Hand-over after the visit to a vehicle depot with its own wash hall

They want a pneumatic foam sprayer: a pressure tank on wheels that lays detergent foam on vans, machines and floors. Today two people carry pump sprayers back and forth to refill them. Other depots have asked for the same thing, so plan on 1,500 a year.

**Use**
- At least 65 L of ready-mixed solution per fill, poured in by hand from buckets. The pouring edge may be at most 1,150 mm above the floor. The level must show from outside.
- The operator foams all round a parked van without moving the tank: 8 m of reach.
- The spray leaves at least 500 mm ahead of the hand. Spraying takes no more than 40 N of hand force and stops on letting go. It can be secured both off and on.
- Foam can be set from wet to dry by hand.
- People will forget to let the pressure off before refilling. The closure must not fly at them.

**Site**
- The only power is workshop air at up to 8 bar, from couplings for DN 7.2 plugs. Rate the tank for 8 bar, with a water test at 1.5 times that.
- It passes a 700 mm doorway and parks in a bay of 700 x 700 mm, with everything stowed on it.
- Two people lift it empty into a van: 40 kg at most.
- Filled, it must not tip on the 10 degree wash ramp.
- The handle takes a hard push of 300 N.
- Wet concrete, 5 to 40 °C, hosed down daily. Cleaners are neutral or mildly alkaline, never acid or chlorinated.

## Design

**What the wash hall asks of it**

I plan for 75 L of solution, with about a quarter of the tank left for air. Filled, the sprayer weighs about 110 kg, or 1,075 N. Each of four floor contacts then carries up to 300 N. I allow four times that, 1,200 N, when one drops off a sill. I also allow 100 N of a hand leaning on the stowed gun, and 20 N sideways at the nozzle.

**Holding solution at 8 bar**

1. *Keep solution and air in one vessel.* The air above the solution drives it out, so no pump or diaphragm sits in the detergent.

2. *Stand the tank up.* A horizontal tank that leaves bay length for a handle would be about 500 mm in diameter and 560 mm long. Its wall would see 0.8 x 250 / 2 = 100 MPa, and its flat belly would strand about 2 L. Upright at 430 mm diameter, the wall sees 0.8 x 214 / 2 = 86 MPa and the dished floor strands about 1 L. The volume is about 97 L.

3. *Stainless 304, shell 2 mm, heads 3 mm.* At the 12 bar test the shell reaches 128 MPa against a proof stress of 205. Another millimetre on the shell would add 5 kg. The heads are thicker because their steps and knuckles bend under pressure. Each head's lip enters the shell, which centres itself on a slope.

**Opening it without being hit**

4. *A small screw plug inside the funnel.* A 100 mm lid would carry 6.3 kN at 8 bar. The plug's 32 mm seal carries 640 N. Its O-ring leaves its bore within about two turns, while at least five still hold, and a 12 mm slot through thread and flange lets the air out. The escaping air blows up the funnel, so a separate vent valve is still opened first. For whoever forgets, a steel hood on the plug reaches 20 mm down outside the funnel's rim and turns the air down there, away from the face. I estimate that the air lifts it with 400 N at most, which a 5 mm cross pin holds at 400 / (2 x 19.6) = 10 MPa of shear. The bar that turns the plug stands above the hood.

5. *Level tube.* Clear PVC, 12 x 1.5 mm, reads from about 15 to 75 L. It is fed from the bottom head, forward of the left castor and its bracket; fed from the shell, it would start at 22 L. Its elbows have 2.5 mm restrictor bolts, to slow the loss if it breaks. Between them stands a steel cover with a sight slot, of the same 16 x 1.5 mm tube as the lance. It can be turned by hand toward the reader.

**Making foam at the tank**

6. *Mix on the crown.* Mixing at the gun would need a second 10 m hose. Here solution rises through a strainer, a dip tube and a 2 mm jet. The jet drops the pressure, so tank air enters behind it through a needle's 2 mm seat. One turn opens 0.7 mm², three turns 1.9 mm². I estimate 2.5 L/min of liquid, and 40 L/min of air at one turn.

7. *One unit to clean.* Mixer, jet, dip tube and strainer unscrew from the crown together through an M27 socket.

8. *Air side.* Plug, ball valve, regulator (0.5 to 6 bar) and check valve feed the top head. The check valve sits at the tank's wall, so no solution reaches the regulator. The safety valve has its own socket, with nothing that could shut it off.

**Spraying with one hand**

9. *A valve that pressure helps to shut.* A spring preloaded to 45 N holds a rubber washer on a 9.4 mm seat, and 6 bar adds 42 N. With 20 N of seal drag and the stem 18 mm from the trigger's pivot, a hand 75 mm down pulls 107 x 18 / 75 = 26 N. The stroke is 4.7 mm.

10. *One latch for both states.* Its web stands behind the resting trigger's tongue, or in front of the squeezed one. O-rings under its cheeks hold it by friction.

11. *Lance and foam head.* A 16 mm stainless tube carries a chamber with knitted mesh and a slit nozzle. The lance's studs, which screw into plastic, have a plain journal for bending and two diameters of thread.

**Moving a hundred kilograms**

12. *Four contacts.* A two-wheeled truck would have to be tipped at every move, with 1,075 N x 209 / 706 = 318 N pushed level at the handle, and then balanced. Two 193 mm wheels on a fixed 17 mm axle and two braked 100 mm castors carry it level.

13. *Handle.* Tube of 22 x 2 mm, its legs running down the shell. At 300 N each leg sees 150 N x 132 mm / 577 mm³ = 34 MPa.

14. *Stowage.* The gun hangs in two open forks. Lifted 15 mm, it leaves backward under the handle, so the hose is never threaded through anything. The hose coils on a hook. Two rubber chocks sit on pegs at the tank's front and pull off by hand.

**Making 1,500 a year**

- Shell: laser cut, rolled, seam welded. Ports stay clear of the seam.
- Heads and plug hood: spun and trimmed. This asks for a centre hole, and radii of at least two walls.
- Brackets, forks, trigger, latch: laser cut, and bent where needed, with inside bends of one thickness.
- Handle plate: laser cut, engraved and rolled. Level cover: cut from the lance's tube and slotted by laser. Chock pegs: cut from bar.
- Neck, sockets, mixer, needle, plug, stem, lance ends, nozzle: turned. Seals get lead-ins and welded pieces get locating shoulders.
- Wheels, funnel, gun body, foam chamber: injection moulded with draft and cores that draw straight. Threads and bearing seats are cut afterwards.
- Tyres: moulded onto the wheels. Lance grip and chocks: pressed in rubber.
- Bought: castors, bearings, circlips, ball valves, regulator, gauge, check and safety valves, elbows, couplings, hose, strainer, mesh, O-rings, rivet and pins.

**Order of assembly**

1. Weld the neck, sockets and rating plate to the top head, the drain boss and the lower level socket to the bottom head, and the upper level socket to the shell.
2. Enter both heads and weld the girth seams.
3. Weld on the brackets, axle, handle with its plate, hook, forks and chock pegs. Water test and passivate.
4. Fit the inner circlips, the wheels with their bearings, the outer circlips, then the castors.
5. Fit the drain plug, air group, vent, gauge, safety valve, and the level tube in its cover.
6. Build the mixer with jet, tube, strainer, needle and outlet valve, and screw it in. Add the funnel, and the plug with its hood.
7. Build the gun, connect the hose, stow it, push the chocks onto their pegs, and test for leaks and foam.

**Verdict on each request**

- 65 L per fill: met, 75 L. Level visible: met from 15 L up; the last 15 L do not show. That needs a lower feed and tube, unless the depot can do without; it has yet to be asked.
- Pouring edge at 1,150 mm: met, 1,000 mm.
- Reach of 8 m: met, 10 m of hose.
- Spray 500 mm ahead: met for the trigger hand, about 650 mm from the grip's axis. A second hand on the lance's rubber grip can come within about 430 mm of the nozzle, but spraying takes only one. If the depot counts that hand too, the lance must grow by 70 mm and hang higher.
- Hand force of 40 N: met by calculation, 26 N. Stops on letting go, secured off and on: met.
- Foam wet to dry: to be tested.
- Closure opened under pressure: vents while threads hold, and its hood turns the air down; to be tested.
- Workshop air, DN 7.2 plug: met.
- 8 bar, tested at 12: the shell meets it. I estimate 157 MPa at the heads' steps at 8 bar, so their inner skin just passes the proof stress once, in the water test. To be tested. They can stay at 3 mm: the skin then sees 157 x 1.5 = 236 MPa, and a bent wall yields right through only at 1.5 x 205 = 308.
- Doorway of 700 mm: met, 570 mm with the castors swung outward. Bay: met, 631 mm long.
- 40 kg empty: met by calculation. My budget was 30.5 kg, but fittings, castor brackets, hood, level cover and chocks bring the estimate to 34.0 kg without the hose. Ten metres of hose add about 0.6 kg, which leaves 5 kg. It is still to be weighed.
- Ramp of 10 degrees: met, it tips beyond 20. Sliding is another matter: standing uphill, the braked castors need a friction of about 0.55, so on a wet ramp it should be chocked. Two rubber chocks for the front wheels come with it, stowed on the tank. With all four wheels held it needs only tan 10° = 0.18, but the chocks are wedges of 28 degrees, and a freely turning wheel pushes them away below tan 14° = 0.25. So it needs 0.25, still to be tested on soapy concrete.
- Push of 300 N: met in the tube, at 34 of 205 MPa, but part empty not against a sill, as told below; the joint to the 2 mm shell is to be tested.
- 5 to 40 °C: not shown for plastics under pressure. At 8 bar the level tube sees 0.8 x 10.5 / 3 = 2.8 MPa; its creep at 40 °C, and that of filler plug, gun body and foam chamber, must be worked out. Daily hosing: met, with stainless steel and sealed stainless bearings.
- Cleaners: met for those named, except at the regulator: only paint guards its aluminium from alkali, so its maker must confirm it or a brass one replace it. Brass, acetal and the lapped seams rule out acid and chlorine.

Trade-offs: 
- Bare, the level tube would take every knock itself. Its steel cover still leaves an 8 mm sight slot open. Broken, the tube loses an estimated 6 L/min until the tank is vented.
- Empty, with the castors turned inward and blocked, a pull of about 62 N on the handle lifts the front wheels. So the handle's plate calls for brakes off first; brakes on the front wheels instead would let a push of about 100 N tip it forward.
- With its wheels against a sill, the full tank only just stands the 300 N push, since it tips at about 318 N. Part empty, it tips forward. This stays open: empty, the axle would have to lie 300 x 706 / 339 = 625 mm ahead of the centre of gravity, too far for the bay, so the depot must be asked for fixed ramps. An engraved plate on the handle calls for brakes off and chocks away before it is pushed or pulled, and for a ramp at every sill.
- The strainer starts to draw air at about 27 mm above the lowest point.
- The castors are rated at 125 kg, or 1,226 N, just above the 1,200 N knock off a sill. Rated at 80 kg, or 785 N, they would fall a third short of it. The knock is still to be tested on them.

design.py (build123d, millimetres) builds the pieces and their assembly, and ends with product, the parts list, where each made piece names the folder of its shop programs. Its other words: bodies: what moves as one, the first standing still; joins: how the copies of a body hold; joints: a tree, each at 0 in the pose drawn; after: joints that move first; holds_by: the pair that keeps a setting, or hand, or load; loose: taken away before the rest moves; flexible: thin and springy; stops: copies that meet at the end of a range; followers: pushed along until they touch; rolls: how it runs on the floor; springs: their two ends; cables: drawn only; order: each copy with the way it comes from, and how far; show: about six seconds of the product at work; set: formed after fitting; comes_out: pulls right out; along: threaded on before the wire is fixed; carries: the load of its use; yearly: how many are made in a year; spec: the ratings, loads, sizes and flows of such a product; turn: leaves its place by turning. Part 1 of 2:

FILE: design.py
"""Pneumatic foam sprayer: a 100 litre stainless pressure tank on two wheels and two castors."""
from collections import namedtuple
from math import atan2, cos, degrees, hypot, radians, sin, sqrt, tan

from build123d import *


# Threads: ISO 228 pipe threads G1/8, G1/4, G3/8 and G1 1/4, and ISO metric ones
Thread = namedtuple("Thread", "d pitch angle")
G18, G14, G38, G114 = Thread(9.73, 0.907, 55), Thread(13.16, 1.337, 55), Thread(16.66, 1.337, 55), Thread(41.91, 2.309, 55)
M6, M12, M27, M48 = Thread(6, 1, 60), Thread(12, 1.75, 60), Thread(27, 2, 60), Thread(48, 1.5, 60)
G14_CORE, G38_CORE, G114_CORE = 11.8, 15.25, 39
M27_RING, M27_CORD, M27_GROOVE, M27_SEAT, M27_SEAT_L = 24, 2.5, 3.3, 28, 3.5  # an O-ring 24 x 2.5 in the thread's relief
# Plug, funnel, mixer and nozzle hold by four to nine turns, as caps do: at most about 1 MPa of shear at the rated 8 bar
SCREWED, TAPPED, DRILLED = 9, 12, 15  # depths of a fitting's male thread, of the female one and of its hole
BREAK = 0.5  # chamfer on turned edges
POINT, JIG_POINT = tan(radians(20)) / 2, tan(radians(31)) / 2  # length of a 140 and of a 118 degree drill's point for each mm of its diameter

# Studs that screw into plastics: a shoulder seats, a journal takes the bending, an O-ring seals, and two diameters of thread hold
Stud = namedtuple("Stud", "thread core ring seat length")
LANCE_STUD, INLET_STUD = Stud(G14, G14_CORE, 11, 13.5, 38), Stud(G38, G38_CORE, 14.5, 17, 45)
CORD, GROOVE, STUD_NECK, STUD_PLAY, STUD_SEAT_L, RUN_OUT = 1.5, 2, 10, 0.1, 10.5, 3

# Vessel
TANK_R, SHELL_L, BOTTOM_Z = 215, 473, 151
CROWN_R, CROWN_EDGE, DISH = 430, 182, 90
KNUCKLE_R, KNUCKLE_X, KNUCKLE_FROM, KNUCKLE_ARC = 53, 160, -58, 57
BAND_TO, SEAM = 43, 4
BAND_FROM, HOLLOW_R, PROUD_R, BROW_R = 3, 6, 9, 15  # the steps at crown and band have radii of two walls or more, for the roller
HEAD_T = 3  # at most 157 MPa in step and knuckle under 8 bar, three quarters of the proof stress of soft 304
WALL, LIP, LIP_PLAY = 2, 6, 0.6  # each head's lip enters the shell
HOLE_PLAY = 0.5  # round welded spigots
SHELL_Z = BOTTOM_Z + BAND_TO + SEAM
TOP_Z = SHELL_Z + SHELL_L + SEAM + BAND_TO
PLATE_FROM, PLATE_TO, PLATE_T, PLATE_CORNER = 110, 180, 1, 3
DRAIN_D, DRAIN_OUT = 21, 2.5
DRAIN_SPIGOT, DRAIN_IN = 18, 7.5

# Filler
NECK_D, NECK_L = 54, 53
FUNNEL_D, FUNNEL_H, THROAT_H, BLEND_D, BLEND_H = 167, 140, 32, 78, 55
FUNNEL_FOOT = 53.3  # draft on the funnel's throat
FUNNEL_WALL, NECK_SPIGOT, SPIGOT_L, NECK_THREAD, RELIEF = 2.5, 46, 4, 18, 4
SEAL_BORE, SEAL_DEPTH, NECK_RECESS, RECESS_L = 32, 48, 42, 8
NECK_RELIEF_D, NECK_RELIEF_BORE, PLUG_THREAD = 45.8, 42.5, (-38, -18)
PLUG_FLANGE, PLUG_FLANGE_T, PLUG_NOSE, PLUG_STEM, PLUG_H, PLUG_PLAY = 46, 5, 56, 28, 178, 0.4
PLUG_SLOT, PLUG_VENT = 12, (-46, 14)  # a slot through thread and flange: 200 mm2 let forgotten pressure out while four turns still hold
PLUG_RING, PLUG_CORD, PLUG_GROOVE, PLUG_RING_Z = 28, 2.5, 3.3, -51  # O-ring 28 x 2.5
BAR_D, BAR_L, BAR_Z = 8, 80, 165
HOOD_D, HOOD_T, HOOD_H, HOOD_R, HOOD_Z = 200, 1.5, 34, 4, 134  # its skirt reaches 20 mm below the funnel's rim and turns escaping air down
HOOD_SEAT_D, HOOD_SEAT_T, HOOD_PIN, HOOD_PIN_L = 36, 6, 5, 40
HOOD_PIN_Z = HOOD_Z + HOOD_T + HOOD_PIN / 2
NECK_H, UNSCREWED = NECK_L + NECK_THREAD, 9 * 360

# Ports, on the side of the handle
AIR, VENT, GAUGE, LEVEL = -30, 49, 22, -68  # round the wall, from +y toward +x
SAFETY, OUTLET = 9, 18  # down the crown, behind the neck
PORT_DROP, LEVEL_LOW, LEVEL_HIGH = 22, BOTTOM_Z + 22, 645  # the level tube is fed from the bottom head's band
SOCKET_D, SOCKET_L, SOCKET_SPIGOT, SOCKET_BORE = 24, 20, 21, 12.3
PORT_Z, PORT_HOLE = TOP_Z - PORT_DROP, SOCKET_SPIGOT + HOLE_PLAY

# Pick-up: mixer, jet, dip tube and strainer unscrew from the crown as one
MIXER_FLATS, MIXER_H, MIXER_IN, MIXER_SOCKET_D, MIXER_SOCKET_L, MIXER_SPIGOT = 32, 36, 14, 35, 24, 31.5
DIP_D, DIP_WALL, DIP_L = 13.5, 2, 740  # pipe DN 8, threaded G1/4 at both ends
JET_BORE, JET_D, JET_HEAD, JET_SPIGOT, JET_L = 2, 11.5, DRILLED - SCREWED, 9, 9  # about 2.5 L/min of liquid at 6 bar
STRAINER_D, STRAINER_L = 23, 30
MIXER_HOLE = MIXER_SPIGOT + HOLE_PLAY

# Air needle: it meters tank air into the mixer, behind the jet; shut it gives plain liquid, wide open dry foam
NEEDLE_Z, NEEDLE_DRILLED, NEEDLE_SEAT, AIR_WAY, AIR_WAY_Y, AIR_WAY_L = 10, 18, 2, 3, -9.3, 25.5
GLAND_FLATS, GLAND_L, GLAND_FLOOR = 17, 9, 2
NEEDLE_TIP, NEEDLE_D, NEEDLE_TAPER, PISTON_L, NEEDLE_END, JAM_NUT_T = 1, 4, 4, 6, 22, 3  # the point tapers 1 in 4
NEEDLE_TURNS, NEEDLE_SET = 3, 1  # one turn opens 0.7 mm2, for about 40 L/min of air
NEEDLE_SHUT, NEEDLE_OPEN = -360 * NEEDLE_SET, 360 * (NEEDLE_TURNS - NEEDLE_SET)
PISTON_Z = GLAND_FLOOR - NEEDLE_TURNS * M6.pitch - PISTON_L
TIP_Z = -NEEDLE_DRILLED - JIG_POINT * (G14_CORE - NEEDLE_SEAT) - NEEDLE_TAPER * (NEEDLE_SEAT - NEEDLE_TIP)
TAPER_Z = TIP_Z + NEEDLE_TAPER * (NEEDLE_D - NEEDLE_TIP)

# Handle
HANDLE_D, HANDLE_X, HANDLE_Z, HANDLE_SLOPE = 22, 145, 803, 35
HANDLE_R = 33  # the tightest bend of this tube
HANDLE_WALL, HANDLE_Y, HANDLE_FOOT = 2, 325, 590
HANDLE_PLATE_L = 100  # engraved: brakes off and chocks away before moving, a ramp at every sill
LEG_Y = sqrt((TANK_R + HANDLE_D / 2) ** 2 - HANDLE_X**2)
KNEE_Z = HANDLE_Z - (HANDLE_Y - LEG_Y) * tan(radians(HANDLE_SLOPE))

# Axle and wheels
WHEEL_D, WHEEL_W, WHEEL_X, AXLE_D, AXLE_L = 193, 48, 217, 17, 510
AXLE_Z = WHEEL_D / 2
AXLE_Y, AXLE_BAR, JOURNAL_L = -198, 17.46, 60  # 11/16 inch bar, ground to size at both ends
DRAFT, TYRE_EDGE = 1, 1.5
RIM_D, RIM_WALL, WEB_T, HUB_D, HUB_W, HUB_BORE = 183, 3.5, 3.5, 41, 36, 33
RIBS, RIB_T, RIB_H, ROOT_R = 12, 2.5, 13, 1
BEARING_D, BEARING_W, BEARING_RING, BEARING_SEAT = 35, 10, 22.8, 34.8  # sealed bearing 6003, kept in by a circlip
CLIP_GROOVE, CLIP_SLOT, CLIP_T = 16.2, 1.1, 1  # DIN 471 circlip 17 x 1
BEARING_Z = -HUB_W / 2, HUB_W / 2 - BEARING_W
CLIP_X = [WHEEL_X + side * (HUB_W + CLIP_SLOT) / 2 for side in (-1, 1)]

# Axle brackets; heights are above the floor
BRACKET_X, BRACKET_T, CRANK = 177, 5, 22.5
BRACKET_LOW, BRACKET_NOSE, CRANK_Z, EAR_L = 71, 110, 122, 27
BRACKET_END, BRACKET_HEEL, CRANK_BACK, EAR_TIP, WELD_GAP = 25, 108, -106, 8, 0.1

# Castors
CASTOR_X, CASTOR_TURN, FORK_W, FORK_LOW, HOOD_LOW = 198, -4, 55, 42, 62
CASTOR_Y, CASTOR_H, CASTOR_D, CASTOR_W, CASTOR_AXLE, TRAIL, RACE_H, CASTOR_STEM = 215, 135, 100, 32, 8, 35, 12, 25
PEDAL_Y, PEDAL_Z, PEDAL_W, PEDAL_L, PEDAL_PIN, BRAKED = 32, 110, 24, 52, 6, 20
ARM_W, ARM_T, ARM_ROOT_H, ARM_TIP_H, ARM_END, ARM_HOLE, WASHER_T = 60, 5, 52, 28, 22, 13, 2.5
CASTOR_R, CASTOR_ANGLE = hypot(CASTOR_X, CASTOR_Y), degrees(atan2(CASTOR_Y, CASTOR_X))

# Bought fittings; sealant seals their pipe threads and locks them as they point
ELBOW_Z, ELBOW_ARM, FITTING_D, WAY, BOLT_WAY, BUSH_L = 13, 22, 22, 8, 10, 6
LEVEL_WAY = 2.5  # restrictor bolts: a broken level tube loses 6 L/min at most, until the tank is vented
VALVE_L, BALL_Z, BALL_D, SPINDLE_D, BOSS_H, PEG_R, LEVER_L = 40, 15, 15, 7, 15, 6, 45
REDUCER_L, CHECK_L, REGULATOR_L, BONNET_H, COUPLING_L, PUSHED_IN = 10, 30, 40, 42, 24, 14
HOSE_D, HOSE_WALL, HOSE_R, GUARD_D, TIGHT, LEVEL_IN = 12, 1.5, 60, 15, 0.1, 13
LEVEL_L, KNOB_TURNS = LEVEL_HIGH - LEVEL_LOW - 2 * (ELBOW_ARM - LEVEL_IN), 6
COVER_L, SIGHT_W, SIGHT_END = LEVEL_HIGH - LEVEL_LOW - 2 * ELBOW_ARM, 8, 4

# Stowage of hose and gun
COIL_X, COIL_Z, COIL_R, COIL_TURNS = 75, 280, 118, 11.5
HOOK_D, HOOK_R, HOOK_LEG, HOOK_ARM, HOOK_TIP = 12, 20, 100, 115, 50
GUN_X, GUN_Y, DRAWN, AIMED = -75, 285, 15, 75  # lifted off its seats, the gun leaves backward, under the handle
HOLDER_W, HOLDER_T, HOLDER_HOLE, HOLDER_Z = 60, 5, 36, (618, 518)
HOLDER_SLOT, HOLDER_THROAT, HOLDER_MOUTH, HOLDER_TIP = 30, 13, 52, 32
CHOCK = (-55, -16), (35, -16), (35, 24), (15, 24), (-55, -13)  # a wedge of 28 degrees, about its hole
CHOCK_W, CHOCK_GAP, CHOCK_PEG, CHOCK_PEG_L, CHOCK_Z = 60, 5, 12, 45, (300, 420)

# Gun: the barrel lies along x, the valve and the grip along y
GRIP_D, GRIP_END, GRIP_TOP, CHAMBER_D, SEAT_Y, SEAT_D = 22, -125, -10, 13.2, -10, 9.4
GUIDE_D, GUIDE_FROM, GUIDE_TOP, GUIDE_BORE, GUIDE_MOUTH, GUIDE_LEAD = 18, 4.5, 18, 8, 8.7, 1
LINER_D, LINER_KEY, LINER_KEY_Y = 12, 10.5, (7.5, 13)  # the brass guide is moulded in, and keyed by two grooves
BARREL_D, BARREL_L, BARREL_BORE, MUZZLE_D, MUZZLE_L, BARREL_CONE = 17, 84, 7, 20, 45, 6
HEEL_END, HEEL_BACK, HEEL_W, GUN_WALL = -112, -25, 16, 3
PIVOT_X, PIVOT_Y, PIVOT_BOSS, PIN_D, PIN_PLAY = -18, 26, 11, 4, 0.4
TRIGGER_W, TRIGGER_T, TRIGGER_L, TRIGGER_EYE, CHEEK, TONGUE_W, TONGUE_L, SQUEEZE = 26, 1.5, 130, 7, 10, 18, 10, 15
TRIGGER_X = GRIP_D / 2 + TRIGGER_T - PIVOT_X
TRIGGER_TOP = (PIVOT_Y + BARREL_D / 2 + TRIGGER_X * sin(radians(SQUEEZE))) / cos(radians(SQUEEZE))
STEM_D, STEM_TOP, WAIST_D, WAIST = 7.9, PIVOT_Y - PIN_D / 2, 5, (-8, 10)
STEM_FLANGE, STEM_FLANGE_T, PILOT_D, PILOT_L = 11.5, 3, 8.5, 4
STEM_RING, STEM_RING_Y = 5.5, 12.5  # O-ring 5.5 x 1.5; it passes throat and barrel port without touching
DISC_D, DISC_BORE, DISC_T, DISC_SQUEEZE = 12, 6, 3, 0.4  # the valve's rubber washer, buttoned on the stem
FLANGE_Y = SEAT_Y + DISC_SQUEEZE - DISC_T
STROKE = -PIVOT_X * sin(radians(SQUEEZE))
SPRING_D, SPRING_WIRE, SPRING_COILS, SPRING_FREE = 12, 1.4, 20, 96  # 45 N shut the valve against the ring's drag of 15 to 20
SPRING_L = FLANGE_Y - STEM_FLANGE_T - GRIP_END - INLET_STUD.length
NIPPLE_FLATS, NIPPLE_L = 24, 20

# Latch: swung up, its web stands behind the resting trigger's tongue and locks the gun shut, or before the squeezed one and holds it open
LATCH_W, LATCH_FROM, LATCH_TO, LATCH_EYE_Z, LATCH_SWING = 32, GRIP_D / 2 - PIVOT_X, 62.5, 12.5, 26
LATCH_CORD, LATCH_GAP = 3, 2.4  # the rivet squeezes an O-ring under each cheek, which keeps the latch up or down
LATCH_BOSS, LATCH_LEAN = LATCH_W / 2 - TRIGGER_T - LATCH_GAP, radians(LATCH_SWING - SQUEEZE)
LATCH_Y = PIVOT_Y - (TRIGGER_L + LATCH_TO * sin(LATCH_LEAN) - (LATCH_EYE_Z - TRIGGER_T) * cos(LATCH_LEAN)) / cos(radians(SQUEEZE))
RIVET_L, RIVET_HEAD, RIVET_HEAD_T, RIVET_BORE, RIVET_HOLLOW, RIVET_CURL, RIVET_CURL_T = LATCH_W + 3, 8, 1, 2.8, 4, 6.4, 0.8
PIN_HOLES = {PIVOT_Y: PIN_D, LATCH_Y: PIN_D + PIN_PLAY / 2}

# Lance and foam head
LANCE_D, LANCE_WALL, LANCE_L = 16, 1.5, 430
END_D, END_LAND, END_T, END_SPIGOT, END_L, END_BORE = 18.5, 2, 6, 12.6, 12, 6.5
SLEEVE_D, SLEEVE_L, SLEEVE_BORE, SLEEVE_MOUTH, SLEEVE_END, COLLAR_D, COLLAR_T = 28, 122, 15.2, 19.5, 18, 44, 5
SEAT_COLLAR_D, SEAT_CONE, SEAT_PITCH = 35, 8, HOLDER_Z[0] - HOLDER_Z[1]
GUN_Z = HOLDER_Z[0] + HOLDER_T + COLLAR_T + END_T + BARREL_L
FOAM_D, FOAM_L, FOAM_CONE, FOAM_CONE_D = 34, 104, 55, 32
MESH_D, MESH_L, MESH_SEAT, MESH_SHOULDER = 23, 36, 23.4, 21
NOZZLE_IN, NOZZLE_TAPPED, NOZZLE_DRILLED, NOZZLE_RIM, NOSE_D, NOZZLE_L = 12, 15, 19, 6, 12, 18
NOZZLE_CUP, NOZZLE_CUP_L, ORIFICE, ORIFICE_END, SLIT_W, SLIT_DEPTH = 20, 9, 4, 15, 1.2, 4

ALONG_X, ALONG_Y = Plane.YZ, Plane.ZX
INLET, MUZZLE = ALONG_Y.offset(GRIP_END), -ALONG_X.offset(BARREL_L)
MIXER_FOOT, MIXER_SIDE = Plane.XY.offset(-MIXER_IN), Plane((0, MIXER_FLATS / 2, NEEDLE_Z), x_dir=(1, 0, 0), z_dir=(0, -1, 0))


def step(d, z0, z1, to=None, on=Plane.XY, mode=Mode.ADD):
    """A round step from z0 up to z1; a cone if it runs to another diameter."""
    with Locations(on.offset(z0)):
        if to is None:
            Cylinder(d / 2, z1 - z0, align=None, mode=mode)
        else:
            Cone(d / 2, to / 2, z1 - z0, align=None, mode=mode)


def bore(d, z0, z1, to=None, on=Plane.XY):
    step(d, z0, z1, to, on, Mode.SUBTRACT)


def hexagon(flats, z0, z1, rotation=30):
    with BuildSketch(Plane.XY.offset(z0)) as section:
        RegularPolygon(flats / 2, 6, major_radius=False, rotation=rotation)
    extrude(section.sketch, z1 - z0)


def drilled(d, depth, on, tip=POINT):
    """A blind hole that ends in the drill's point."""
    bore(d, 0, depth, on=on)
    bore(d, depth, depth + tip * d, to=0, on=on)


def groove(d, to, z0, z1):
    bore(d, z0, z1)
    step(to, z0, z1)


def pipe_port(mouth):
    """A G3/8 port to ISO 1179, down from this height."""
    bore(G38.d, mouth - TAPPED, mouth)
    drilled(G38_CORE, DRILLED, -Plane.XY.offset(mouth))


def stud(size):
    """A stud that hangs from a shoulder on z = 0."""
    tip = 2 * BREAK - size.length
    step(size.thread.d - 4 * BREAK, -size.length, tip, to=size.thread.d)
    step(size.thread.d, tip, -STUD_NECK)
    step(size.ring, -STUD_NECK, 0)
    step(size.seat - STUD_PLAY, GROOVE - STUD_NECK, 0)


def stud_hole(size, on):
    """Its hole, drilled, tapped and reamed along this plane's z."""
    bore(size.core, 0, size.length + 2 * RUN_OUT, on=on)
    bore(size.thread.d, 0, size.length + RUN_OUT, on=on)
    bore(size.seat, 0, STUD_SEAT_L, on=on)
    bore(size.seat + 2 * BREAK, 0, BREAK, to=size.seat, on=on)


def rims(part, d, *heights):
    """The round edges of one diameter at these heights."""
    return [e for e in part.edges().filter_by(GeomType.CIRCLE)
            if abs(2 * e.radius - d) < 0.01 and any(abs(e.arc_center.Z - z) < 0.01 for z in heights)]


def drafted(length):
    """What a moulded diameter gains or loses over a length."""
    return 2 * length * tan(radians(DRAFT))


def bent(path, d, wall=0):
    with BuildSketch(Plane(path @ 0, z_dir=path % 0)) as section:
        Circle(d / 2)
        if wall:
            Circle(d / 2 - wall, mode=Mode.SUBTRACT)
    sweep(section.sketch, path)


def channel(cheek, width, t):
    """A sheet U with its web on z = 0 and two cheeks of this outline."""
    with BuildSketch(Plane.YZ) as section:
        for inset, mode in (0, Mode.ADD), (t, Mode.SUBTRACT):
            with Locations((0, inset)):
                RectangleRounded(width - 2 * inset, 4 * width, 2 * t - inset, align=(Align.CENTER, Align.MIN), mode=mode)
    extrude(section.sketch, 10 * width, both=True)
    extrude(Plane.XZ * cheek, width, both=True, mode=Mode.INTERSECT)


def sag(r):
    """How far a crown has fallen away from its apex at the radius r."""
    return CROWN_R - sqrt(CROWN_R**2 - r**2)


def knuckle(x, z):
    """How far the bottom head's knuckle reaches, x beside the tank's axis and z above the floor."""
    return sqrt((KNUCKLE_X + sqrt(KNUCKLE_R**2 - (BOTTOM_Z - z) ** 2)) ** 2 - x**2)


def port(angle, z):
    """A place on the tank's wall: z points out of it, x down."""
    return Rot(Z=-angle) * Plane((0, TANK_R, z), x_dir=(0, 0, -1), z_dir=(0, 1, 0)).location


def crown_port(angle, hole):
    """The rim of a hole in the top head's crown: z points out of it."""
    return Pos(Z=TOP_Z + DISH - CROWN_R) * Rot(X=-angle) * Pos(Z=CROWN_R - sag(hole / 2))


AT_TOP = Pos(Z=TOP_Z) * Rot(Y=180)
PORTS = [port(AIR, PORT_Z), port(VENT, PORT_Z), port(GAUGE, PORT_Z) * Rot(Z=180), crown_port(SAFETY, PORT_HOLE),
         port(LEVEL, LEVEL_HIGH), port(LEVEL, LEVEL_LOW) * Rot(Z=180)]
MIXER_PORT = crown_port(OUTLET, MIXER_HOLE)
TOP_HOLES = [(AT_TOP.inverse() * p, PORT_HOLE) for p in PORTS[:4]] + [(AT_TOP.inverse() * MIXER_PORT, MIXER_HOLE)]


# Vessel

def make_shell():
    with BuildPart() as shell:
        step(2 * TANK_R, 0, SHELL_L)
        bore(2 * (TANK_R - WALL), 0, SHELL_L)
        bore(PORT_HOLE, -SPIGOT_L, WALL, on=Plane(port(LEVEL, LEVEL_HIGH - SHELL_Z)))
    return shell.part


def head_section():
    """Half of a head's outside: crown, knuckle, band and lip, with a step between each two."""
    lip_r, lip = TANK_R - WALL - LIP_PLAY, BAND_TO + SEAM * (1 + LIP_PLAY / WALL)  # the shell centres itself on the slope
    with BuildSketch() as section:
        with BuildLine():
            crown = RadiusArc((0, -DISH), (CROWN_EDGE, sag(CROWN_EDGE) - DISH), -CROWN_R)
            bend = CenterArc((KNUCKLE_X, 0), KNUCKLE_R, KNUCKLE_FROM, KNUCKLE_ARC)
            Line(crown @ 1, bend @ 0)
            Polyline(bend @ 1, (TANK_R, BAND_FROM), (TANK_R, BAND_TO), (lip_r, lip), (lip_r, lip + LIP), (0, lip + LIP), crown @ 0)
        make_face()
        for corner, radius in zip(section.vertices().sort_by(Axis.Y)[1:], (BROW_R, HOLLOW_R, HOLLOW_R, PROUD_R, PROUD_R, HOLLOW_R)):
            fillet(section.vertices().sort_by_distance(corner)[0], radius)
    return section.sketch


def dished_head(spigot):
    with BuildPart() as head:
        revolve(Plane.XZ * head_section())
        offset(amount=-HEAD_T, openings=head.faces().filter_by(GeomType.PLANE))
        Hole((spigot + HOLE_PLAY) / 2)
    return head.part

def make_top_head():
    with BuildPart() as top:
        add(dished_head(NECK_SPIGOT))
        for place, d in TOP_HOLES:
            bore(d, -SPIGOT_L, WALL, on=Plane(place))
    return top.part


def make_bottom_head():
    with BuildPart() as bottom:
        add(dished_head(DRAIN_SPIGOT))
        bore(PORT_HOLE, -SPIGOT_L, WALL, on=Plane(port(LEVEL, LEVEL_LOW - BOTTOM_Z)))
    return bottom.part


def plate_outline():
    with BuildSketch() as sector:
        Circle(PLATE_TO)
        Circle(PLATE_FROM, mode=Mode.SUBTRACT)
        Rectangle(TANK_R, TANK_R, align=(Align.MIN, Align.MAX), mode=Mode.INTERSECT)
        fillet(sector.vertices(), PLATE_CORNER)
    return sector.sketch


def make_rating_plate():
    with BuildPart() as plate:
        with Locations((0, 0, -CROWN_R)):
            Sphere(CROWN_R + PLATE_T, rotation=(0, 0, 135))
            Sphere(CROWN_R, rotation=(0, 0, 135), mode=Mode.SUBTRACT)
        extrude(plate_outline(), -DISH, mode=Mode.INTERSECT)
    return plate.part


def make_filler_neck():
    run_out = NECK_L - NECK_THREAD
    with BuildPart() as neck:
        step(NECK_SPIGOT, -SPIGOT_L, 0)
        step(NECK_D, 0, NECK_L)
        step(NECK_RELIEF_D, NECK_L, NECK_L + RELIEF)
        step(M48.d, NECK_L + RELIEF, NECK_H)
        chamfer(rims(neck, M48.d, NECK_H), 2 * BREAK)
        bore(NECK_RELIEF_BORE, NECK_L, NECK_H)
        bore(G114.d, run_out, NECK_L)
        bore(NECK_RELIEF_BORE, run_out - RELIEF, run_out)
        bore(SEAL_BORE, NECK_H - SEAL_DEPTH, run_out - RELIEF, to=G114_CORE)
        bore(SEAL_BORE, 0, NECK_L)
        bore(NECK_RECESS, -SPIGOT_L, RECESS_L)
    return neck.part

def make_funnel():
    with BuildPart() as funnel:
        with BuildSketch(Plane.XZ):
            with BuildLine():
                throat = Line((FUNNEL_FOOT / 2, 0), (NECK_D / 2, THROAT_H))
                blend = TangentArc(throat @ 1, (BLEND_D / 2, BLEND_H), tangent=throat % 1)
                bowl = TangentArc(blend @ 1, (FUNNEL_D / 2, FUNNEL_H), tangent=blend % 1)
                Polyline(bowl @ 1, (0, FUNNEL_H), (0, 0), throat @ 0)
            make_face()
        revolve()
        offset(amount=-FUNNEL_WALL, openings=funnel.faces().filter_by(GeomType.PLANE))
        step(FUNNEL_FOOT - FUNNEL_WALL, 0, NECK_THREAD)
        bore(M48.d, 0, NECK_THREAD)
    return funnel.part


def make_filler_plug():
    nose = SEAL_BORE - PLUG_PLAY
    (low, high), (land, top) = PLUG_THREAD, PLUG_VENT
    with BuildPart() as plug:
        step(nose, -PLUG_NOSE, 0)
        groove(nose, PLUG_RING, PLUG_RING_Z - PLUG_GROOVE / 2, PLUG_RING_Z + PLUG_GROOVE / 2)
        groove(nose, PLUG_RING, land, low)
        step(G114.d, low, high)
        step(PLUG_FLANGE, 0, PLUG_FLANGE_T)
        step(PLUG_STEM, 0, PLUG_H)
        step(HOOD_SEAT_D, HOOD_Z - HOOD_SEAT_T, HOOD_Z)
        chamfer(rims(plug, nose, -PLUG_NOSE) + rims(plug, G114.d, low) + rims(plug, PLUG_STEM, PLUG_H), 3 * BREAK)
        with BuildSketch(Plane.YZ):
            with Locations((0, (land + top) / 2)):
                SlotOverall(top - land, PLUG_SLOT, rotation=90)
        extrude(amount=PLUG_FLANGE, both=True, mode=Mode.SUBTRACT)
        for d, z in (BAR_D, BAR_Z), (HOOD_PIN, HOOD_PIN_Z):
            with Locations((0, 0, z)):
                bore(d, -PLUG_STEM, PLUG_STEM, on=ALONG_X)
    return plug.part


def make_plug_hood():
    """About the underside of its top, which lies on the plug's collar under a cross pin."""
    inside = HOOD_D - 2 * HOOD_T
    with BuildPart() as hood:
        step(HOOD_D, HOOD_T - HOOD_H, HOOD_T)
        bore(inside, HOOD_T - HOOD_H, 0)
        fillet(rims(hood, inside, 0), HOOD_R)
        fillet(rims(hood, HOOD_D, HOOD_T), HOOD_R + HOOD_T)
        bore(PLUG_STEM + HOLE_PLAY, 0, HOOD_T)
    return hood.part


def make_drain_boss():
    with BuildPart() as boss:
        step(DRAIN_D, -DRAIN_OUT, 0)
        step(DRAIN_SPIGOT, 0, DRAIN_IN)
        chamfer(rims(boss, DRAIN_SPIGOT, DRAIN_IN), BREAK)
        bore(G14.d, -DRAIN_OUT, DRAIN_IN)
    return boss.part


def make_socket():
    with BuildPart() as socket:
        step(SOCKET_SPIGOT, -SPIGOT_L, 0)
        step(SOCKET_D, 0, SOCKET_L)
        chamfer(rims(socket, SOCKET_D, SOCKET_L), BREAK)
        pipe_port(SOCKET_L)
        bore(SOCKET_BORE, -SPIGOT_L, SOCKET_L)
    return socket.part


def make_level_tube():
    return make_ring(HOSE_D - 2 * HOSE_WALL, HOSE_D, LEVEL_L)


def make_level_cover():
    """The lance's tube again, with a sight slot; it stands between the two elbows."""
    with BuildPart() as cover:
        add(make_ring(LANCE_D - 2 * LANCE_WALL, LANCE_D, COVER_L))
        with Locations((0, 0, COVER_L / 2)):
            Box(LANCE_D, SIGHT_W, COVER_L - 2 * SIGHT_END, align=(Align.MIN, Align.CENTER, Align.CENTER), mode=Mode.SUBTRACT)
    return cover.part


# Pick-up and air needle

def make_mixer_socket():
    with BuildPart() as socket:
        step(MIXER_SPIGOT, -SPIGOT_L, 0)
        step(MIXER_SOCKET_D, 0, MIXER_SOCKET_L)
        bore(M27.d - M27.pitch, -SPIGOT_L, MIXER_SOCKET_L)
        bore(M27.d, MIXER_SOCKET_L - MIXER_IN - RUN_OUT, MIXER_SOCKET_L)
        bore(M27_SEAT, MIXER_SOCKET_L - M27_SEAT_L, MIXER_SOCKET_L)
        chamfer(rims(socket, MIXER_SOCKET_D, MIXER_SOCKET_L) + rims(socket, M27_SEAT, MIXER_SOCKET_L), BREAK)
    return socket.part


def make_mixer():
    """Liquid rises on the axis; tank air comes up beside the dip tube and joins it through the needle's seat."""
    with BuildPart() as mixer:
        hexagon(MIXER_FLATS, 0, MIXER_H, rotation=0)
        step(M27_RING, -M27_GROOVE, 0)
        step(M27.d, -MIXER_IN, -M27_GROOVE)
        chamfer(rims(mixer, M27.d, -MIXER_IN), 2 * BREAK)
        pipe_port(MIXER_H)
        for on, depth, tip in (MIXER_FOOT, DRILLED, POINT), (MIXER_SIDE, NEEDLE_DRILLED, JIG_POINT):
            bore(G14.d, 0, TAPPED, on=on)
            drilled(G14_CORE, depth, on, tip)
        bore(WAY, -MIXER_IN, MIXER_H)
        drilled(NEEDLE_SEAT, MIXER_FLATS / 2 - AIR_WAY_Y, MIXER_SIDE, JIG_POINT)
        with Locations((0, AIR_WAY_Y)):
            drilled(AIR_WAY, AIR_WAY_L, MIXER_FOOT, JIG_POINT)
    return mixer.part


def make_dip_tube():
    half = DIP_L / 2
    with BuildPart() as tube:
        step(G14.d, -half, half)
        chamfer(rims(tube, G14.d, -half, half), 2 * BREAK)
        step(DIP_D, TAPPED - half, half - TAPPED)
        bore(DIP_D - 2 * DIP_WALL, -half, half)
    return tube.part


def make_liquid_jet():
    """It lies in the dip tube's mouth, which screws it against the floor of the mixer's port."""
    with BuildPart() as jet:
        step(JET_D, -JET_HEAD, 0)
        step(JET_SPIGOT, 0, JET_L - JET_HEAD)
        chamfer(rims(jet, JET_SPIGOT, JET_L - JET_HEAD), BREAK)
        bore(JET_BORE, -JET_HEAD, JET_L)
    return jet.part


def make_needle_gland():
    with BuildPart() as gland:
        hexagon(GLAND_FLATS, 0, GLAND_L, rotation=0)
        step(G14.d, -SCREWED, -GROOVE)
        step(LANCE_STUD.ring, -GROOVE, 0)
        chamfer(rims(gland, G14.d, -SCREWED), 2 * BREAK)
        bore(GUIDE_MOUTH, -SCREWED, GUIDE_LEAD - SCREWED, to=GUIDE_BORE)
        bore(GUIDE_BORE, -SCREWED, GLAND_FLOOR)
        bore(M6.d, 0, GLAND_L)
    return gland.part


def make_air_needle():
    """Shut, about the gland's shoulder; its piston keeps the thread dry and cannot be screwed out through it."""
    ring = PISTON_Z + (PISTON_L - GROOVE) / 2
    with BuildPart() as needle:
        step(NEEDLE_TIP, TIP_Z, TAPER_Z, to=NEEDLE_D)
        step(NEEDLE_D, TAPER_Z, NEEDLE_END)
        step(STEM_D, PISTON_Z, PISTON_Z + PISTON_L)
        groove(STEM_D, STEM_RING, ring, ring + GROOVE)
        step(M6.d, PISTON_Z + PISTON_L + GROOVE, NEEDLE_END)
        chamfer(rims(needle, M6.d, NEEDLE_END), 2 * BREAK)
    return needle.part


# Chassis

def handle_line():
    side = [(HANDLE_X, LEG_Y, HANDLE_FOOT - HANDLE_Z), (HANDLE_X, LEG_Y, KNEE_Z - HANDLE_Z), (HANDLE_X, HANDLE_Y, 0)]
    with BuildLine() as line:
        FilletPolyline(*side, *[(-x, y, z) for x, y, z in side[::-1]], radius=HANDLE_R)
    return line.wire()


def make_handle():
    with BuildPart() as handle:
        bent(handle_line(), HANDLE_D, HANDLE_WALL)
    return handle.part


def make_handle_plate():
    """Rolled to lie on top of the handle's tube."""
    half = HANDLE_PLATE_L / 2
    with BuildPart() as plate:
        step(HANDLE_D + 2 * PLATE_T, -half, half, on=ALONG_X)
        bore(HANDLE_D, -half, half, on=ALONG_X)
        with Locations((0, 0, HANDLE_D / 4)):
            Box(2 * HANDLE_PLATE_L, 2 * HANDLE_D, 2 * HANDLE_D, align=(Align.CENTER, Align.CENTER, Align.MAX), mode=Mode.SUBTRACT)
    return plate.part


def bracket_foot():
    """The upright part of an axle bracket, about the axle; its back edge follows the knuckle."""
    seam = [(-knuckle(BRACKET_X, z) - WELD_GAP - AXLE_Y, z - AXLE_Z) for z in (CRANK_Z - 2, CRANK_Z - 8, BRACKET_HEEL)]
    low, top = BRACKET_LOW - AXLE_Z, CRANK_Z - AXLE_Z
    with BuildSketch() as foot:
        with BuildLine():
            ThreePointArc(*seam)
            Polyline(seam[2], (BRACKET_END, low), (-BRACKET_END, low), (-BRACKET_END, BRACKET_NOSE - AXLE_Z),
                     (0, top), (CRANK_BACK - AXLE_Y, top), seam[0])
        make_face()
        fillet(foot.vertices().group_by(Axis.Y)[0], 2 * BRACKET_T)
        with Locations((0, -HOLE_PLAY / 2)):  # the axle bears on the top of its hole
            Circle((AXLE_BAR + HOLE_PLAY) / 2, mode=Mode.SUBTRACT)
    return foot.sketch


CRANK_AXIS = Axis((-BRACKET_T, 0, CRANK_Z - AXLE_Z), (0, -1, 0))
EAR = Plane(Pos(CRANK_AXIS.position) * Rot(Y=-CRANK) * Pos(X=BRACKET_T) * Plane.YZ.location)


def bracket_ear():
    """The cranked part of an axle bracket, which follows the knuckle up to the band."""
    rises = {v: EAR.from_local_coords((0, v)) for v in (2, EAR_L / 2, EAR_L)}
    seam = [(-knuckle(BRACKET_X + p.X, AXLE_Z + p.Z) - WELD_GAP - AXLE_Y, v) for v, p in rises.items()]
    with BuildSketch() as ear:
        with BuildLine():
            ThreePointArc(*seam)
            Polyline(seam[2], (seam[2][0] - EAR_TIP, EAR_L), (0, 0), (CRANK_BACK - AXLE_Y, 0), seam[0])
        make_face()
    return ear.sketch


def make_right_axle_bracket():
    with BuildPart() as bracket:
        extrude(Plane.YZ * bracket_foot(), BRACKET_T, dir=(1, 0, 0))
        revolve(bracket.faces().sort_by(Axis.Z)[-1], CRANK_AXIS, CRANK)
        extrude(EAR * bracket_ear(), BRACKET_T, dir=EAR.z_dir)
    return bracket.part


def make_left_axle_bracket():
    with BuildPart() as bracket:
        mirror(make_right_axle_bracket(), Plane.YZ)
    return bracket.part


def make_axle():
    with BuildPart() as axle:
        Cylinder(AXLE_D / 2, AXLE_L)
        chamfer(axle.edges().filter_by(GeomType.CIRCLE), BREAK)
        Cylinder(AXLE_BAR / 2, AXLE_L - 2 * JOURNAL_L)
        with Locations([(0, 0, side * x - CLIP_SLOT / 2) for x in CLIP_X for side in (-1, 1)]):
            bore(AXLE_D, 0, CLIP_SLOT)
            step(CLIP_GROOVE, 0, CLIP_SLOT)
    return axle.part


def wheel_moulding():
    """The wheel before its bearing seats are bored."""
    half, hub, inside = WHEEL_W / 2, HUB_W / 2, RIM_D - 2 * RIM_WALL
    with BuildPart() as wheel:
        step(RIM_D, 0, half, to=RIM_D - drafted(half))
        bore(inside, WEB_T / 2, half, to=inside + drafted(half))
        step(HUB_D + drafted(hub), 0, hub, to=HUB_D)
        fillet(wheel.edges().filter_by(GeomType.CIRCLE).group_by(Axis.Z)[1], ROOT_R)
        with BuildSketch():
            with PolarLocations(HUB_D / 2 - 1, RIBS):
                Rectangle((inside - HUB_D) / 2 + 2, RIB_T, align=(Align.MIN, Align.CENTER))
        extrude(amount=RIB_H, taper=DRAFT)
        bore(HUB_BORE, 0, hub, to=HUB_BORE + drafted(hub))
        mirror(about=Plane.XY)
    return wheel.part


def make_wheel():
    with BuildPart() as wheel:
        add(wheel_moulding())
        for z in BEARING_Z:
            bore(BEARING_SEAT, z, z + BEARING_W)
    return wheel.part


def make_tyre():
    half = WHEEL_W / 2
    with BuildPart() as tyre:
        step(WHEEL_D, 0, half, to=WHEEL_D - drafted(half))
        fillet(tyre.edges().sort_by(Axis.Z)[-1], TYRE_EDGE)
        bore(RIM_D, 0, half, to=RIM_D - drafted(half))
        mirror(about=Plane.XY)
    return tyre.part


def arm_cheek():
    """A castor bracket's side, about the castor's stem: it ends on the knuckle and the band."""
    band = sqrt(TANK_R**2 - (ARM_W / 2 - ARM_T) ** 2) - CASTOR_R
    web = knuckle(0, CASTOR_H + ARM_T) - CASTOR_R
    with BuildSketch() as cheek:
        Polygon((web, 0), (ARM_END, 0), (ARM_END, ARM_TIP_H), (band + 3 * ARM_T, ARM_ROOT_H), (band, ARM_ROOT_H),
                (band, BOTTOM_Z - CASTOR_H), (web, 2 * ARM_T), align=None)
        fillet(cheek.vertices().group_by(Axis.X)[-1].sort_by(Axis.Y)[-1], 2 * ARM_T)
    return cheek.sketch


def make_castor_bracket():
    with BuildPart() as arm:
        channel(arm_cheek(), ARM_W, ARM_T)
        bore(ARM_HOLE, 0, ARM_T)
    return arm.part


def hook_line():
    with BuildLine(Plane.YZ) as line:
        FilletPolyline((0, HOOK_LEG), (0, 0), (HOOK_ARM, 0), (HOOK_ARM, HOOK_TIP), radius=HOOK_R)
    return line.wire()


def make_hose_hook():
    with BuildPart() as hook:
        bent(hook_line(), HOOK_D)
        chamfer(hook.faces().filter_by(GeomType.PLANE).edges(), 2 * BREAK)
    return hook.part


def make_lance_holder():
    """A keyhole fork: the lance's grip passes its flared slot, and the grip's seat drops into its hole."""
    with BuildPart() as holder:
        with BuildSketch() as fork:
            with Locations((0, HOLDER_TIP)):
                Rectangle(HOLDER_W, GUN_Y, align=(Align.CENTER, Align.MAX))
            flank = [(HOLDER_SLOT / 2, 0), (HOLDER_SLOT / 2, HOLDER_THROAT), (HOLDER_MOUTH / 2, HOLDER_TIP)]
            Polygon(*flank, *[(-x, y) for x, y in flank[::-1]], align=None, mode=Mode.SUBTRACT)
            Circle(HOLDER_HOLE / 2, mode=Mode.SUBTRACT)
            fillet(fork.vertices().filter_by_position(Axis.Y, 0, HOLDER_TIP), 2)
            with Locations((-GUN_X, -GUN_Y)):
                Circle(TANK_R, mode=Mode.SUBTRACT)
        extrude(amount=HOLDER_T)
    return holder.part


def make_chock_peg():
    return make_pin(CHOCK_PEG, CHOCK_PEG_L)


def make_chock():
    """Its hole grips the peg lightly, so that it pulls off by hand."""
    with BuildPart() as chock:
        with BuildSketch():
            Polygon(*CHOCK, align=None)
            Circle(CHOCK_PEG / 2 - TIGHT, mode=Mode.SUBTRACT)
        extrude(amount=CHOCK_W)
    return chock.part

# Gun and lance

def gun_outside():
    with BuildPart() as gun:
        with BuildSketch() as heel:
            Polygon((0, HEEL_END), (0, GUIDE_TOP / 2), (PIVOT_X + 3, PIVOT_Y), (PIVOT_X - 4, PIVOT_Y), (PIVOT_X - 2, GRIP_TOP),
                    (HEEL_BACK, HEEL_END / 2), (PIVOT_X - 2, HEEL_END), align=None)
            fillet(heel.vertices().filter_by_position(Axis.Y, HEEL_END / 2, GRIP_TOP), 100)
        extrude(amount=HEEL_W / 2, taper=DRAFT)
        with BuildSketch(Plane.XY.offset(HEEL_W / 2)):
            offset(heel.sketch, -GUN_WALL)
        extrude(amount=(GUN_WALL - HEEL_W) / 2, taper=DRAFT, mode=Mode.SUBTRACT)
        with BuildSketch():  # a gusset carries the lance's weight
            Polygon((0, 0), (BARREL_L - STUD_NECK, 0), (BARREL_L - STUD_NECK, MUZZLE_D / 2 - 1), (0, GUIDE_TOP - 1), align=None)
        extrude(amount=GUN_WALL / 2, taper=DRAFT)
        for y, boss in (PIVOT_Y, TRIGGER_W / 2 - TRIGGER_T - PIN_PLAY), (LATCH_Y, LATCH_BOSS):
            with Locations((PIVOT_X, y)):
                step(PIVOT_BOSS, 0, boss, to=PIVOT_BOSS - drafted(boss))
        mirror(about=Plane.XY)
        step(GRIP_D - 2 * BREAK, GRIP_END, GRIP_END + BREAK, to=GRIP_D, on=ALONG_Y)
        step(GRIP_D, GRIP_END + BREAK, GRIP_TOP, on=ALONG_Y)
        step(GRIP_D, GRIP_TOP, GRIP_TOP + GUN_WALL, to=GUIDE_D, on=ALONG_Y)
        step(GUIDE_D, GRIP_TOP, GUIDE_TOP, on=ALONG_Y)
        muzzle = BARREL_L - MUZZLE_L
        step(BARREL_D, 0, muzzle, on=ALONG_X)
        step(BARREL_D, muzzle - BARREL_CONE, muzzle, to=MUZZLE_D, on=ALONG_X)
        step(MUZZLE_D, muzzle, BARREL_L, on=ALONG_X)
    return gun.part


def grip_core():
    """The way in, up the grip and through the valve's seat."""
    with BuildPart() as way:
        step(G38_CORE, GRIP_END, SEAT_Y, to=CHAMBER_D, on=ALONG_Y)
        step(SEAT_D, SEAT_Y, GUIDE_FROM, to=SEAT_D - drafted(GUIDE_FROM - SEAT_Y), on=ALONG_Y)
    return way.part


def barrel_core():
    """The way out, from the valve to the lance."""
    muzzle = BARREL_L - MUZZLE_L
    cone = muzzle - BARREL_CONE
    with BuildPart() as way:
        step(BARREL_BORE, 0, cone, to=BARREL_BORE + drafted(cone), on=ALONG_X)
        step(BARREL_BORE + drafted(cone), cone, muzzle, to=G14_CORE - drafted(MUZZLE_L), on=ALONG_X)
        step(G14_CORE - drafted(MUZZLE_L), muzzle, BARREL_L, to=G14_CORE, on=ALONG_X)
    return way.part


def liner_outside():
    with BuildPart() as liner:
        step(LINER_D, GUIDE_FROM, GUIDE_TOP)
        for y in LINER_KEY_Y:
            groove(LINER_D, LINER_KEY, y, y + GROOVE)
    return liner.part


def make_valve_guide():
    with BuildPart() as guide:
        add(liner_outside())
        bore(GUIDE_MOUTH, GUIDE_FROM, GUIDE_FROM + GUIDE_LEAD, to=GUIDE_BORE)
        bore(GUIDE_BORE, GUIDE_FROM, GUIDE_TOP)
    return guide.part


def make_gun_body():
    with BuildPart() as gun:
        add(gun_outside())
        add([grip_core(), barrel_core(), ALONG_Y * liner_outside()], mode=Mode.SUBTRACT)
        stud_hole(INLET_STUD, INLET)
        stud_hole(LANCE_STUD, MUZZLE)
        for y, d in PIN_HOLES.items():
            with Locations((PIVOT_X, y)):
                Hole(d / 2)
    return gun.part


def make_valve_stem():
    flange = FLANGE_Y - STEM_FLANGE_T
    with BuildPart() as stem:
        step(PILOT_D, flange - PILOT_L, flange)
        step(STEM_FLANGE, flange, FLANGE_Y)
        step(STEM_D, FLANGE_Y, STEM_TOP)
        chamfer(rims(stem, STEM_D, STEM_TOP), BREAK)
        groove(STEM_D, DISC_BORE, FLANGE_Y, FLANGE_Y + DISC_T)
        groove(STEM_D, WAIST_D, *WAIST)
        groove(STEM_D, STEM_RING, STEM_RING_Y - GROOVE / 2, STEM_RING_Y + GROOVE / 2)
    return stem.part


def make_valve_spring():
    return make_ring(SPRING_D - 2 * SPRING_WIRE, SPRING_D, SPRING_L)

def trigger_cheek():
    """The trigger's side: x runs down the blade from the two pins, y back from its face."""
    back, pusher = TRIGGER_X + TRIGGER_EYE, TRIGGER_X + PIVOT_X * cos(radians(SQUEEZE))
    with BuildSketch() as cheek:
        Polygon((TRIGGER_TOP, 0), (TRIGGER_L, 0), (TRIGGER_L, CHEEK), (TRIGGER_TOP, 2 * CHEEK), (TRIGGER_EYE, back),
                (-TRIGGER_EYE, back), (-TRIGGER_EYE, 3 * TRIGGER_T), (TRIGGER_TOP, 3 * TRIGGER_T), align=None)
        fillet([v for v in cheek.vertices() if v.Y >= CHEEK or v.X < 0], CHEEK / 2)
        with Locations((0, TRIGGER_X), (STROKE, pusher)):
            Circle((PIN_D + PIN_PLAY) / 2, mode=Mode.SUBTRACT)
    return cheek.sketch


def trigger_tongue():
    """The tip that the latch catches."""
    with BuildSketch() as tongue:
        with Locations((TRIGGER_L, 0)):
            RectangleRounded(2 * TONGUE_L, TONGUE_W, 2)
    return tongue.sketch


def make_trigger():
    with BuildPart() as trigger:
        channel(trigger_cheek(), TRIGGER_W, TRIGGER_T)
        extrude(trigger_tongue(), TRIGGER_T)
    return trigger.part


def latch_cheek():
    """The latch's side: x runs forward from its rivet, y up from its web."""
    top = LATCH_EYE_Z + TRIGGER_EYE
    with BuildSketch() as cheek:
        Polygon((LATCH_FROM, 0), (LATCH_TO, 0), (LATCH_TO, CHEEK), (TRIGGER_EYE, top), (-TRIGGER_EYE, top),
                (-TRIGGER_EYE, 3 * TRIGGER_T), (LATCH_FROM, 3 * TRIGGER_T), align=None)
        fillet([v for v in cheek.vertices() if v.Y >= CHEEK or v.X < 0], CHEEK / 2)
        with Locations((0, LATCH_EYE_Z)):
            Circle((PIN_D + PIN_PLAY) / 2, mode=Mode.SUBTRACT)
    return cheek.sketch


def make_latch():
    with BuildPart() as latch:
        channel(latch_cheek(), LATCH_W, TRIGGER_T)
    return latch.part


def make_inlet_nipple():
    with BuildPart() as nipple:
        hexagon(NIPPLE_FLATS, 0, NIPPLE_L, rotation=0)
        stud(INLET_STUD)
        pipe_port(NIPPLE_L)
        bore(WAY, -INLET_STUD.length, NIPPLE_L)
    return nipple.part


def make_lance():
    return make_ring(LANCE_D - 2 * LANCE_WALL, LANCE_D, LANCE_L)


def make_lance_end():
    with BuildPart() as end:
        step(END_D, 0, END_LAND)
        step(END_D, END_LAND, END_T, to=LANCE_D)
        step(END_SPIGOT, END_T, END_L)
        stud(LANCE_STUD)
        bore(END_BORE, -LANCE_STUD.length, END_L)
    return end.part


def make_lance_grip():
    """Its collar hangs on the upper holder; the cones under its two seats centre it in both."""
    with BuildPart() as grip:
        step(COLLAR_D, -COLLAR_T, 0)
        step(SLEEVE_D, 0, SEAT_PITCH)
        for z in 0, SEAT_PITCH:
            step(SEAT_COLLAR_D, z, z + HOLDER_T)
        step(SEAT_COLLAR_D, HOLDER_T, HOLDER_T + SEAT_CONE, to=SLEEVE_D)
        step(SLEEVE_D, SEAT_PITCH - SEAT_CONE, SEAT_PITCH, to=SEAT_COLLAR_D)
        step(SEAT_COLLAR_D, SEAT_PITCH + HOLDER_T, SLEEVE_L, to=SLEEVE_END)
        bore(SLEEVE_BORE, -COLLAR_T, SLEEVE_L)
        bore(SLEEVE_MOUTH, -COLLAR_T, 0, to=SLEEVE_BORE)  # leads it over the lance's end
    return grip.part


def chamber_moulding():
    """The foam chamber before its two threads are tapped."""
    with BuildPart() as chamber:
        step(MUZZLE_D - drafted(MUZZLE_L), 0, MUZZLE_L, to=MUZZLE_D)
        step(MUZZLE_D, MUZZLE_L, FOAM_CONE, to=FOAM_CONE_D)
        step(FOAM_CONE_D, FOAM_CONE, FOAM_L, to=FOAM_D)
        mesh = FOAM_L - NOZZLE_IN - MESH_L
        bore(G14_CORE - drafted(MUZZLE_L), 0, MUZZLE_L, to=G14_CORE)
        bore(G14_CORE, MUZZLE_L, mesh, to=MESH_SHOULDER)
        bore(MESH_SEAT, mesh, FOAM_L, to=M27.d - M27.pitch)
        bore(M27_SEAT, FOAM_L - M27_SEAT_L, FOAM_L)
        chamfer(rims(chamber, M27_SEAT, FOAM_L), BREAK)
    return chamber.part


def make_foam_chamber():
    with BuildPart() as chamber:
        add(chamber_moulding())
        stud_hole(LANCE_STUD, Plane.XY)
        bore(M27.d - M27.pitch, FOAM_L - NOZZLE_DRILLED, FOAM_L)
        bore(M27.d, FOAM_L - NOZZLE_TAPPED, FOAM_L)
    return chamber.part


def make_nozzle():
    cup = NOZZLE_CUP_L - NOZZLE_IN
    with BuildPart() as nozzle:
        step(M27.d, -NOZZLE_IN, -M27_GROOVE)
        step(M27_RING, -M27_GROOVE, 0)
        step(FOAM_D, 0, NOZZLE_RIM)  # knurled
        step(FOAM_D, NOZZLE_RIM, NOZZLE_L, to=NOSE_D)
        chamfer(rims(nozzle, M27.d, -NOZZLE_IN), 2 * BREAK)
        for d, end in (NOZZLE_CUP, cup), (ORIFICE, ORIFICE_END):
            bore(d, -NOZZLE_IN, end)
            bore(d, end, end + POINT * d, to=0)
        with Locations((0, 0, NOZZLE_L)):
            Box(FOAM_D, SLIT_W, 2 * SLIT_DEPTH, mode=Mode.SUBTRACT)
    return nozzle.part


# Bought parts; a fitting's origin is the shoulder of its male thread

def make_ring(inside, outside, length):
    with BuildPart() as ring:
        step(outside, 0, length)
        bore(inside, 0, length)
    return ring.part


def make_o_ring(inside, cord):
    with BuildPart() as ring:
        Torus((inside + cord) / 2, cord / 2)
    return ring.part


def make_pin(d, length):
    with BuildPart() as pin:
        step(d, 0, length)
        chamfer(rims(pin, d, 0, length), d / 10)
    return pin.part


def make_grooved_pin(d, length):
    """Three ridges on its middle third bite into the hole."""
    with BuildPart() as pin:
        add(make_pin(d, length))
        with PolarLocations(0.42 * d, 3):
            step(d / 5, length / 3, 2 * length / 3)
    return pin.part


def make_circlip():
    with BuildPart() as clip:
        with BuildSketch():
            Circle(CLIP_GROOVE / 2 + 2.3)
            with Locations((9.5, 0)):
                RectangleRounded(5, 9, 1.5)
                Rectangle(6, 1, mode=Mode.SUBTRACT)
            with Locations((10, 2.5), (10, -2.5)):
                Circle(0.85, mode=Mode.SUBTRACT)
            Circle(CLIP_GROOVE / 2, mode=Mode.SUBTRACT)
        extrude(amount=CLIP_T / 2, both=True)
    return clip.part


def make_lock_nut():
    with BuildPart() as nut:
        hexagon(18, 0, 10.8)
        step(16.9, 10.8, 14.4, to=14.4)
        bore(M12.d, 0, 14.4)
    return nut.part


def make_jam_nut():
    with BuildPart() as nut:
        hexagon(10, 0, JAM_NUT_T, rotation=0)
        bore(M6.d, 0, JAM_NUT_T)
    return nut.part


def make_needle_knob():
    with BuildPart() as knob:
        step(12, 0, 7.8)
        step(24, 7.8, 13.8)  # knurled
        bore(M6.d, 0, 13.8)
    return knob.part


def make_latch_rivet():
    """Semi-tubular, as set: the hollow tail is rolled over to the press's stop, and the shank stays straight in the plastic."""
    tail = -LATCH_W - RIVET_CURL_T
    with BuildPart() as rivet:
        step(RIVET_HEAD, 0, RIVET_HEAD_T)
        step(PIN_D, -LATCH_W, 0)
        step(RIVET_CURL, tail, -LATCH_W)
        bore(RIVET_BORE, tail, RIVET_HOLLOW - RIVET_L)
        fillet(rims(rivet, RIVET_HEAD, RIVET_HEAD_T) + rims(rivet, RIVET_CURL, tail) + rims(rivet, RIVET_BORE, tail), BREAK)
    return rivet.part


def make_castor_stem():
    with BuildPart() as stem:
        step(44, -RACE_H, 0)
        step(M12.d, 0, CASTOR_STEM)
    return stem.part


def make_castor_fork():
    top = CASTOR_H - RACE_H
    with BuildPart() as fork:
        with BuildSketch(Plane.YZ) as side:
            Polygon((-12, FORK_LOW), (TRAIL + 10, FORK_LOW), (TRAIL + 10, 105), (24, top), (-24, top), (-24, HOOD_LOW), align=None)
            fillet(side.vertices().group_by(Axis.X)[-1], 8)
        extrude(amount=FORK_W / 2, both=True)
        Box(CASTOR_W + 2, CASTOR_D, 2 * HOOD_LOW, mode=Mode.SUBTRACT)
        with Locations((0, TRAIL, CASTOR_D / 2)):
            bore(CASTOR_D + 6, -CASTOR_W / 2 - 1, CASTOR_W / 2 + 1, on=ALONG_X)
            step(CASTOR_AXLE, -FORK_W / 2, FORK_W / 2, on=ALONG_X)
        with Locations((0, PEDAL_Y - 8, PEDAL_Z)):
            Box(PEDAL_W + 0.4, CASTOR_D, 40, align=(Align.CENTER, Align.MIN, Align.CENTER), mode=Mode.SUBTRACT)
        with Locations((0, PEDAL_Y, PEDAL_Z)):
            step(PEDAL_PIN, -FORK_W / 2, FORK_W / 2, on=ALONG_X)
    return fork.part


def make_castor_pedal():
    """Trodden down, about its pin: its shoe lies on the tread."""
    with BuildPart() as pedal:
        with BuildSketch(Plane.YZ):
            Polygon((0, 6), (0, -6), (16, -10), (18, -30), (32, -30), (36, -14), (PEDAL_L, -16), (PEDAL_L, -10), align=None)
            Circle(6)
            Circle(PEDAL_PIN / 2 + 0.1, mode=Mode.SUBTRACT)
            with Locations((TRAIL - PEDAL_Y, CASTOR_D / 2 - PEDAL_Z)):
                Circle(CASTOR_D / 2, mode=Mode.SUBTRACT)
        extrude(amount=PEDAL_W / 2, both=True)
    return pedal.part
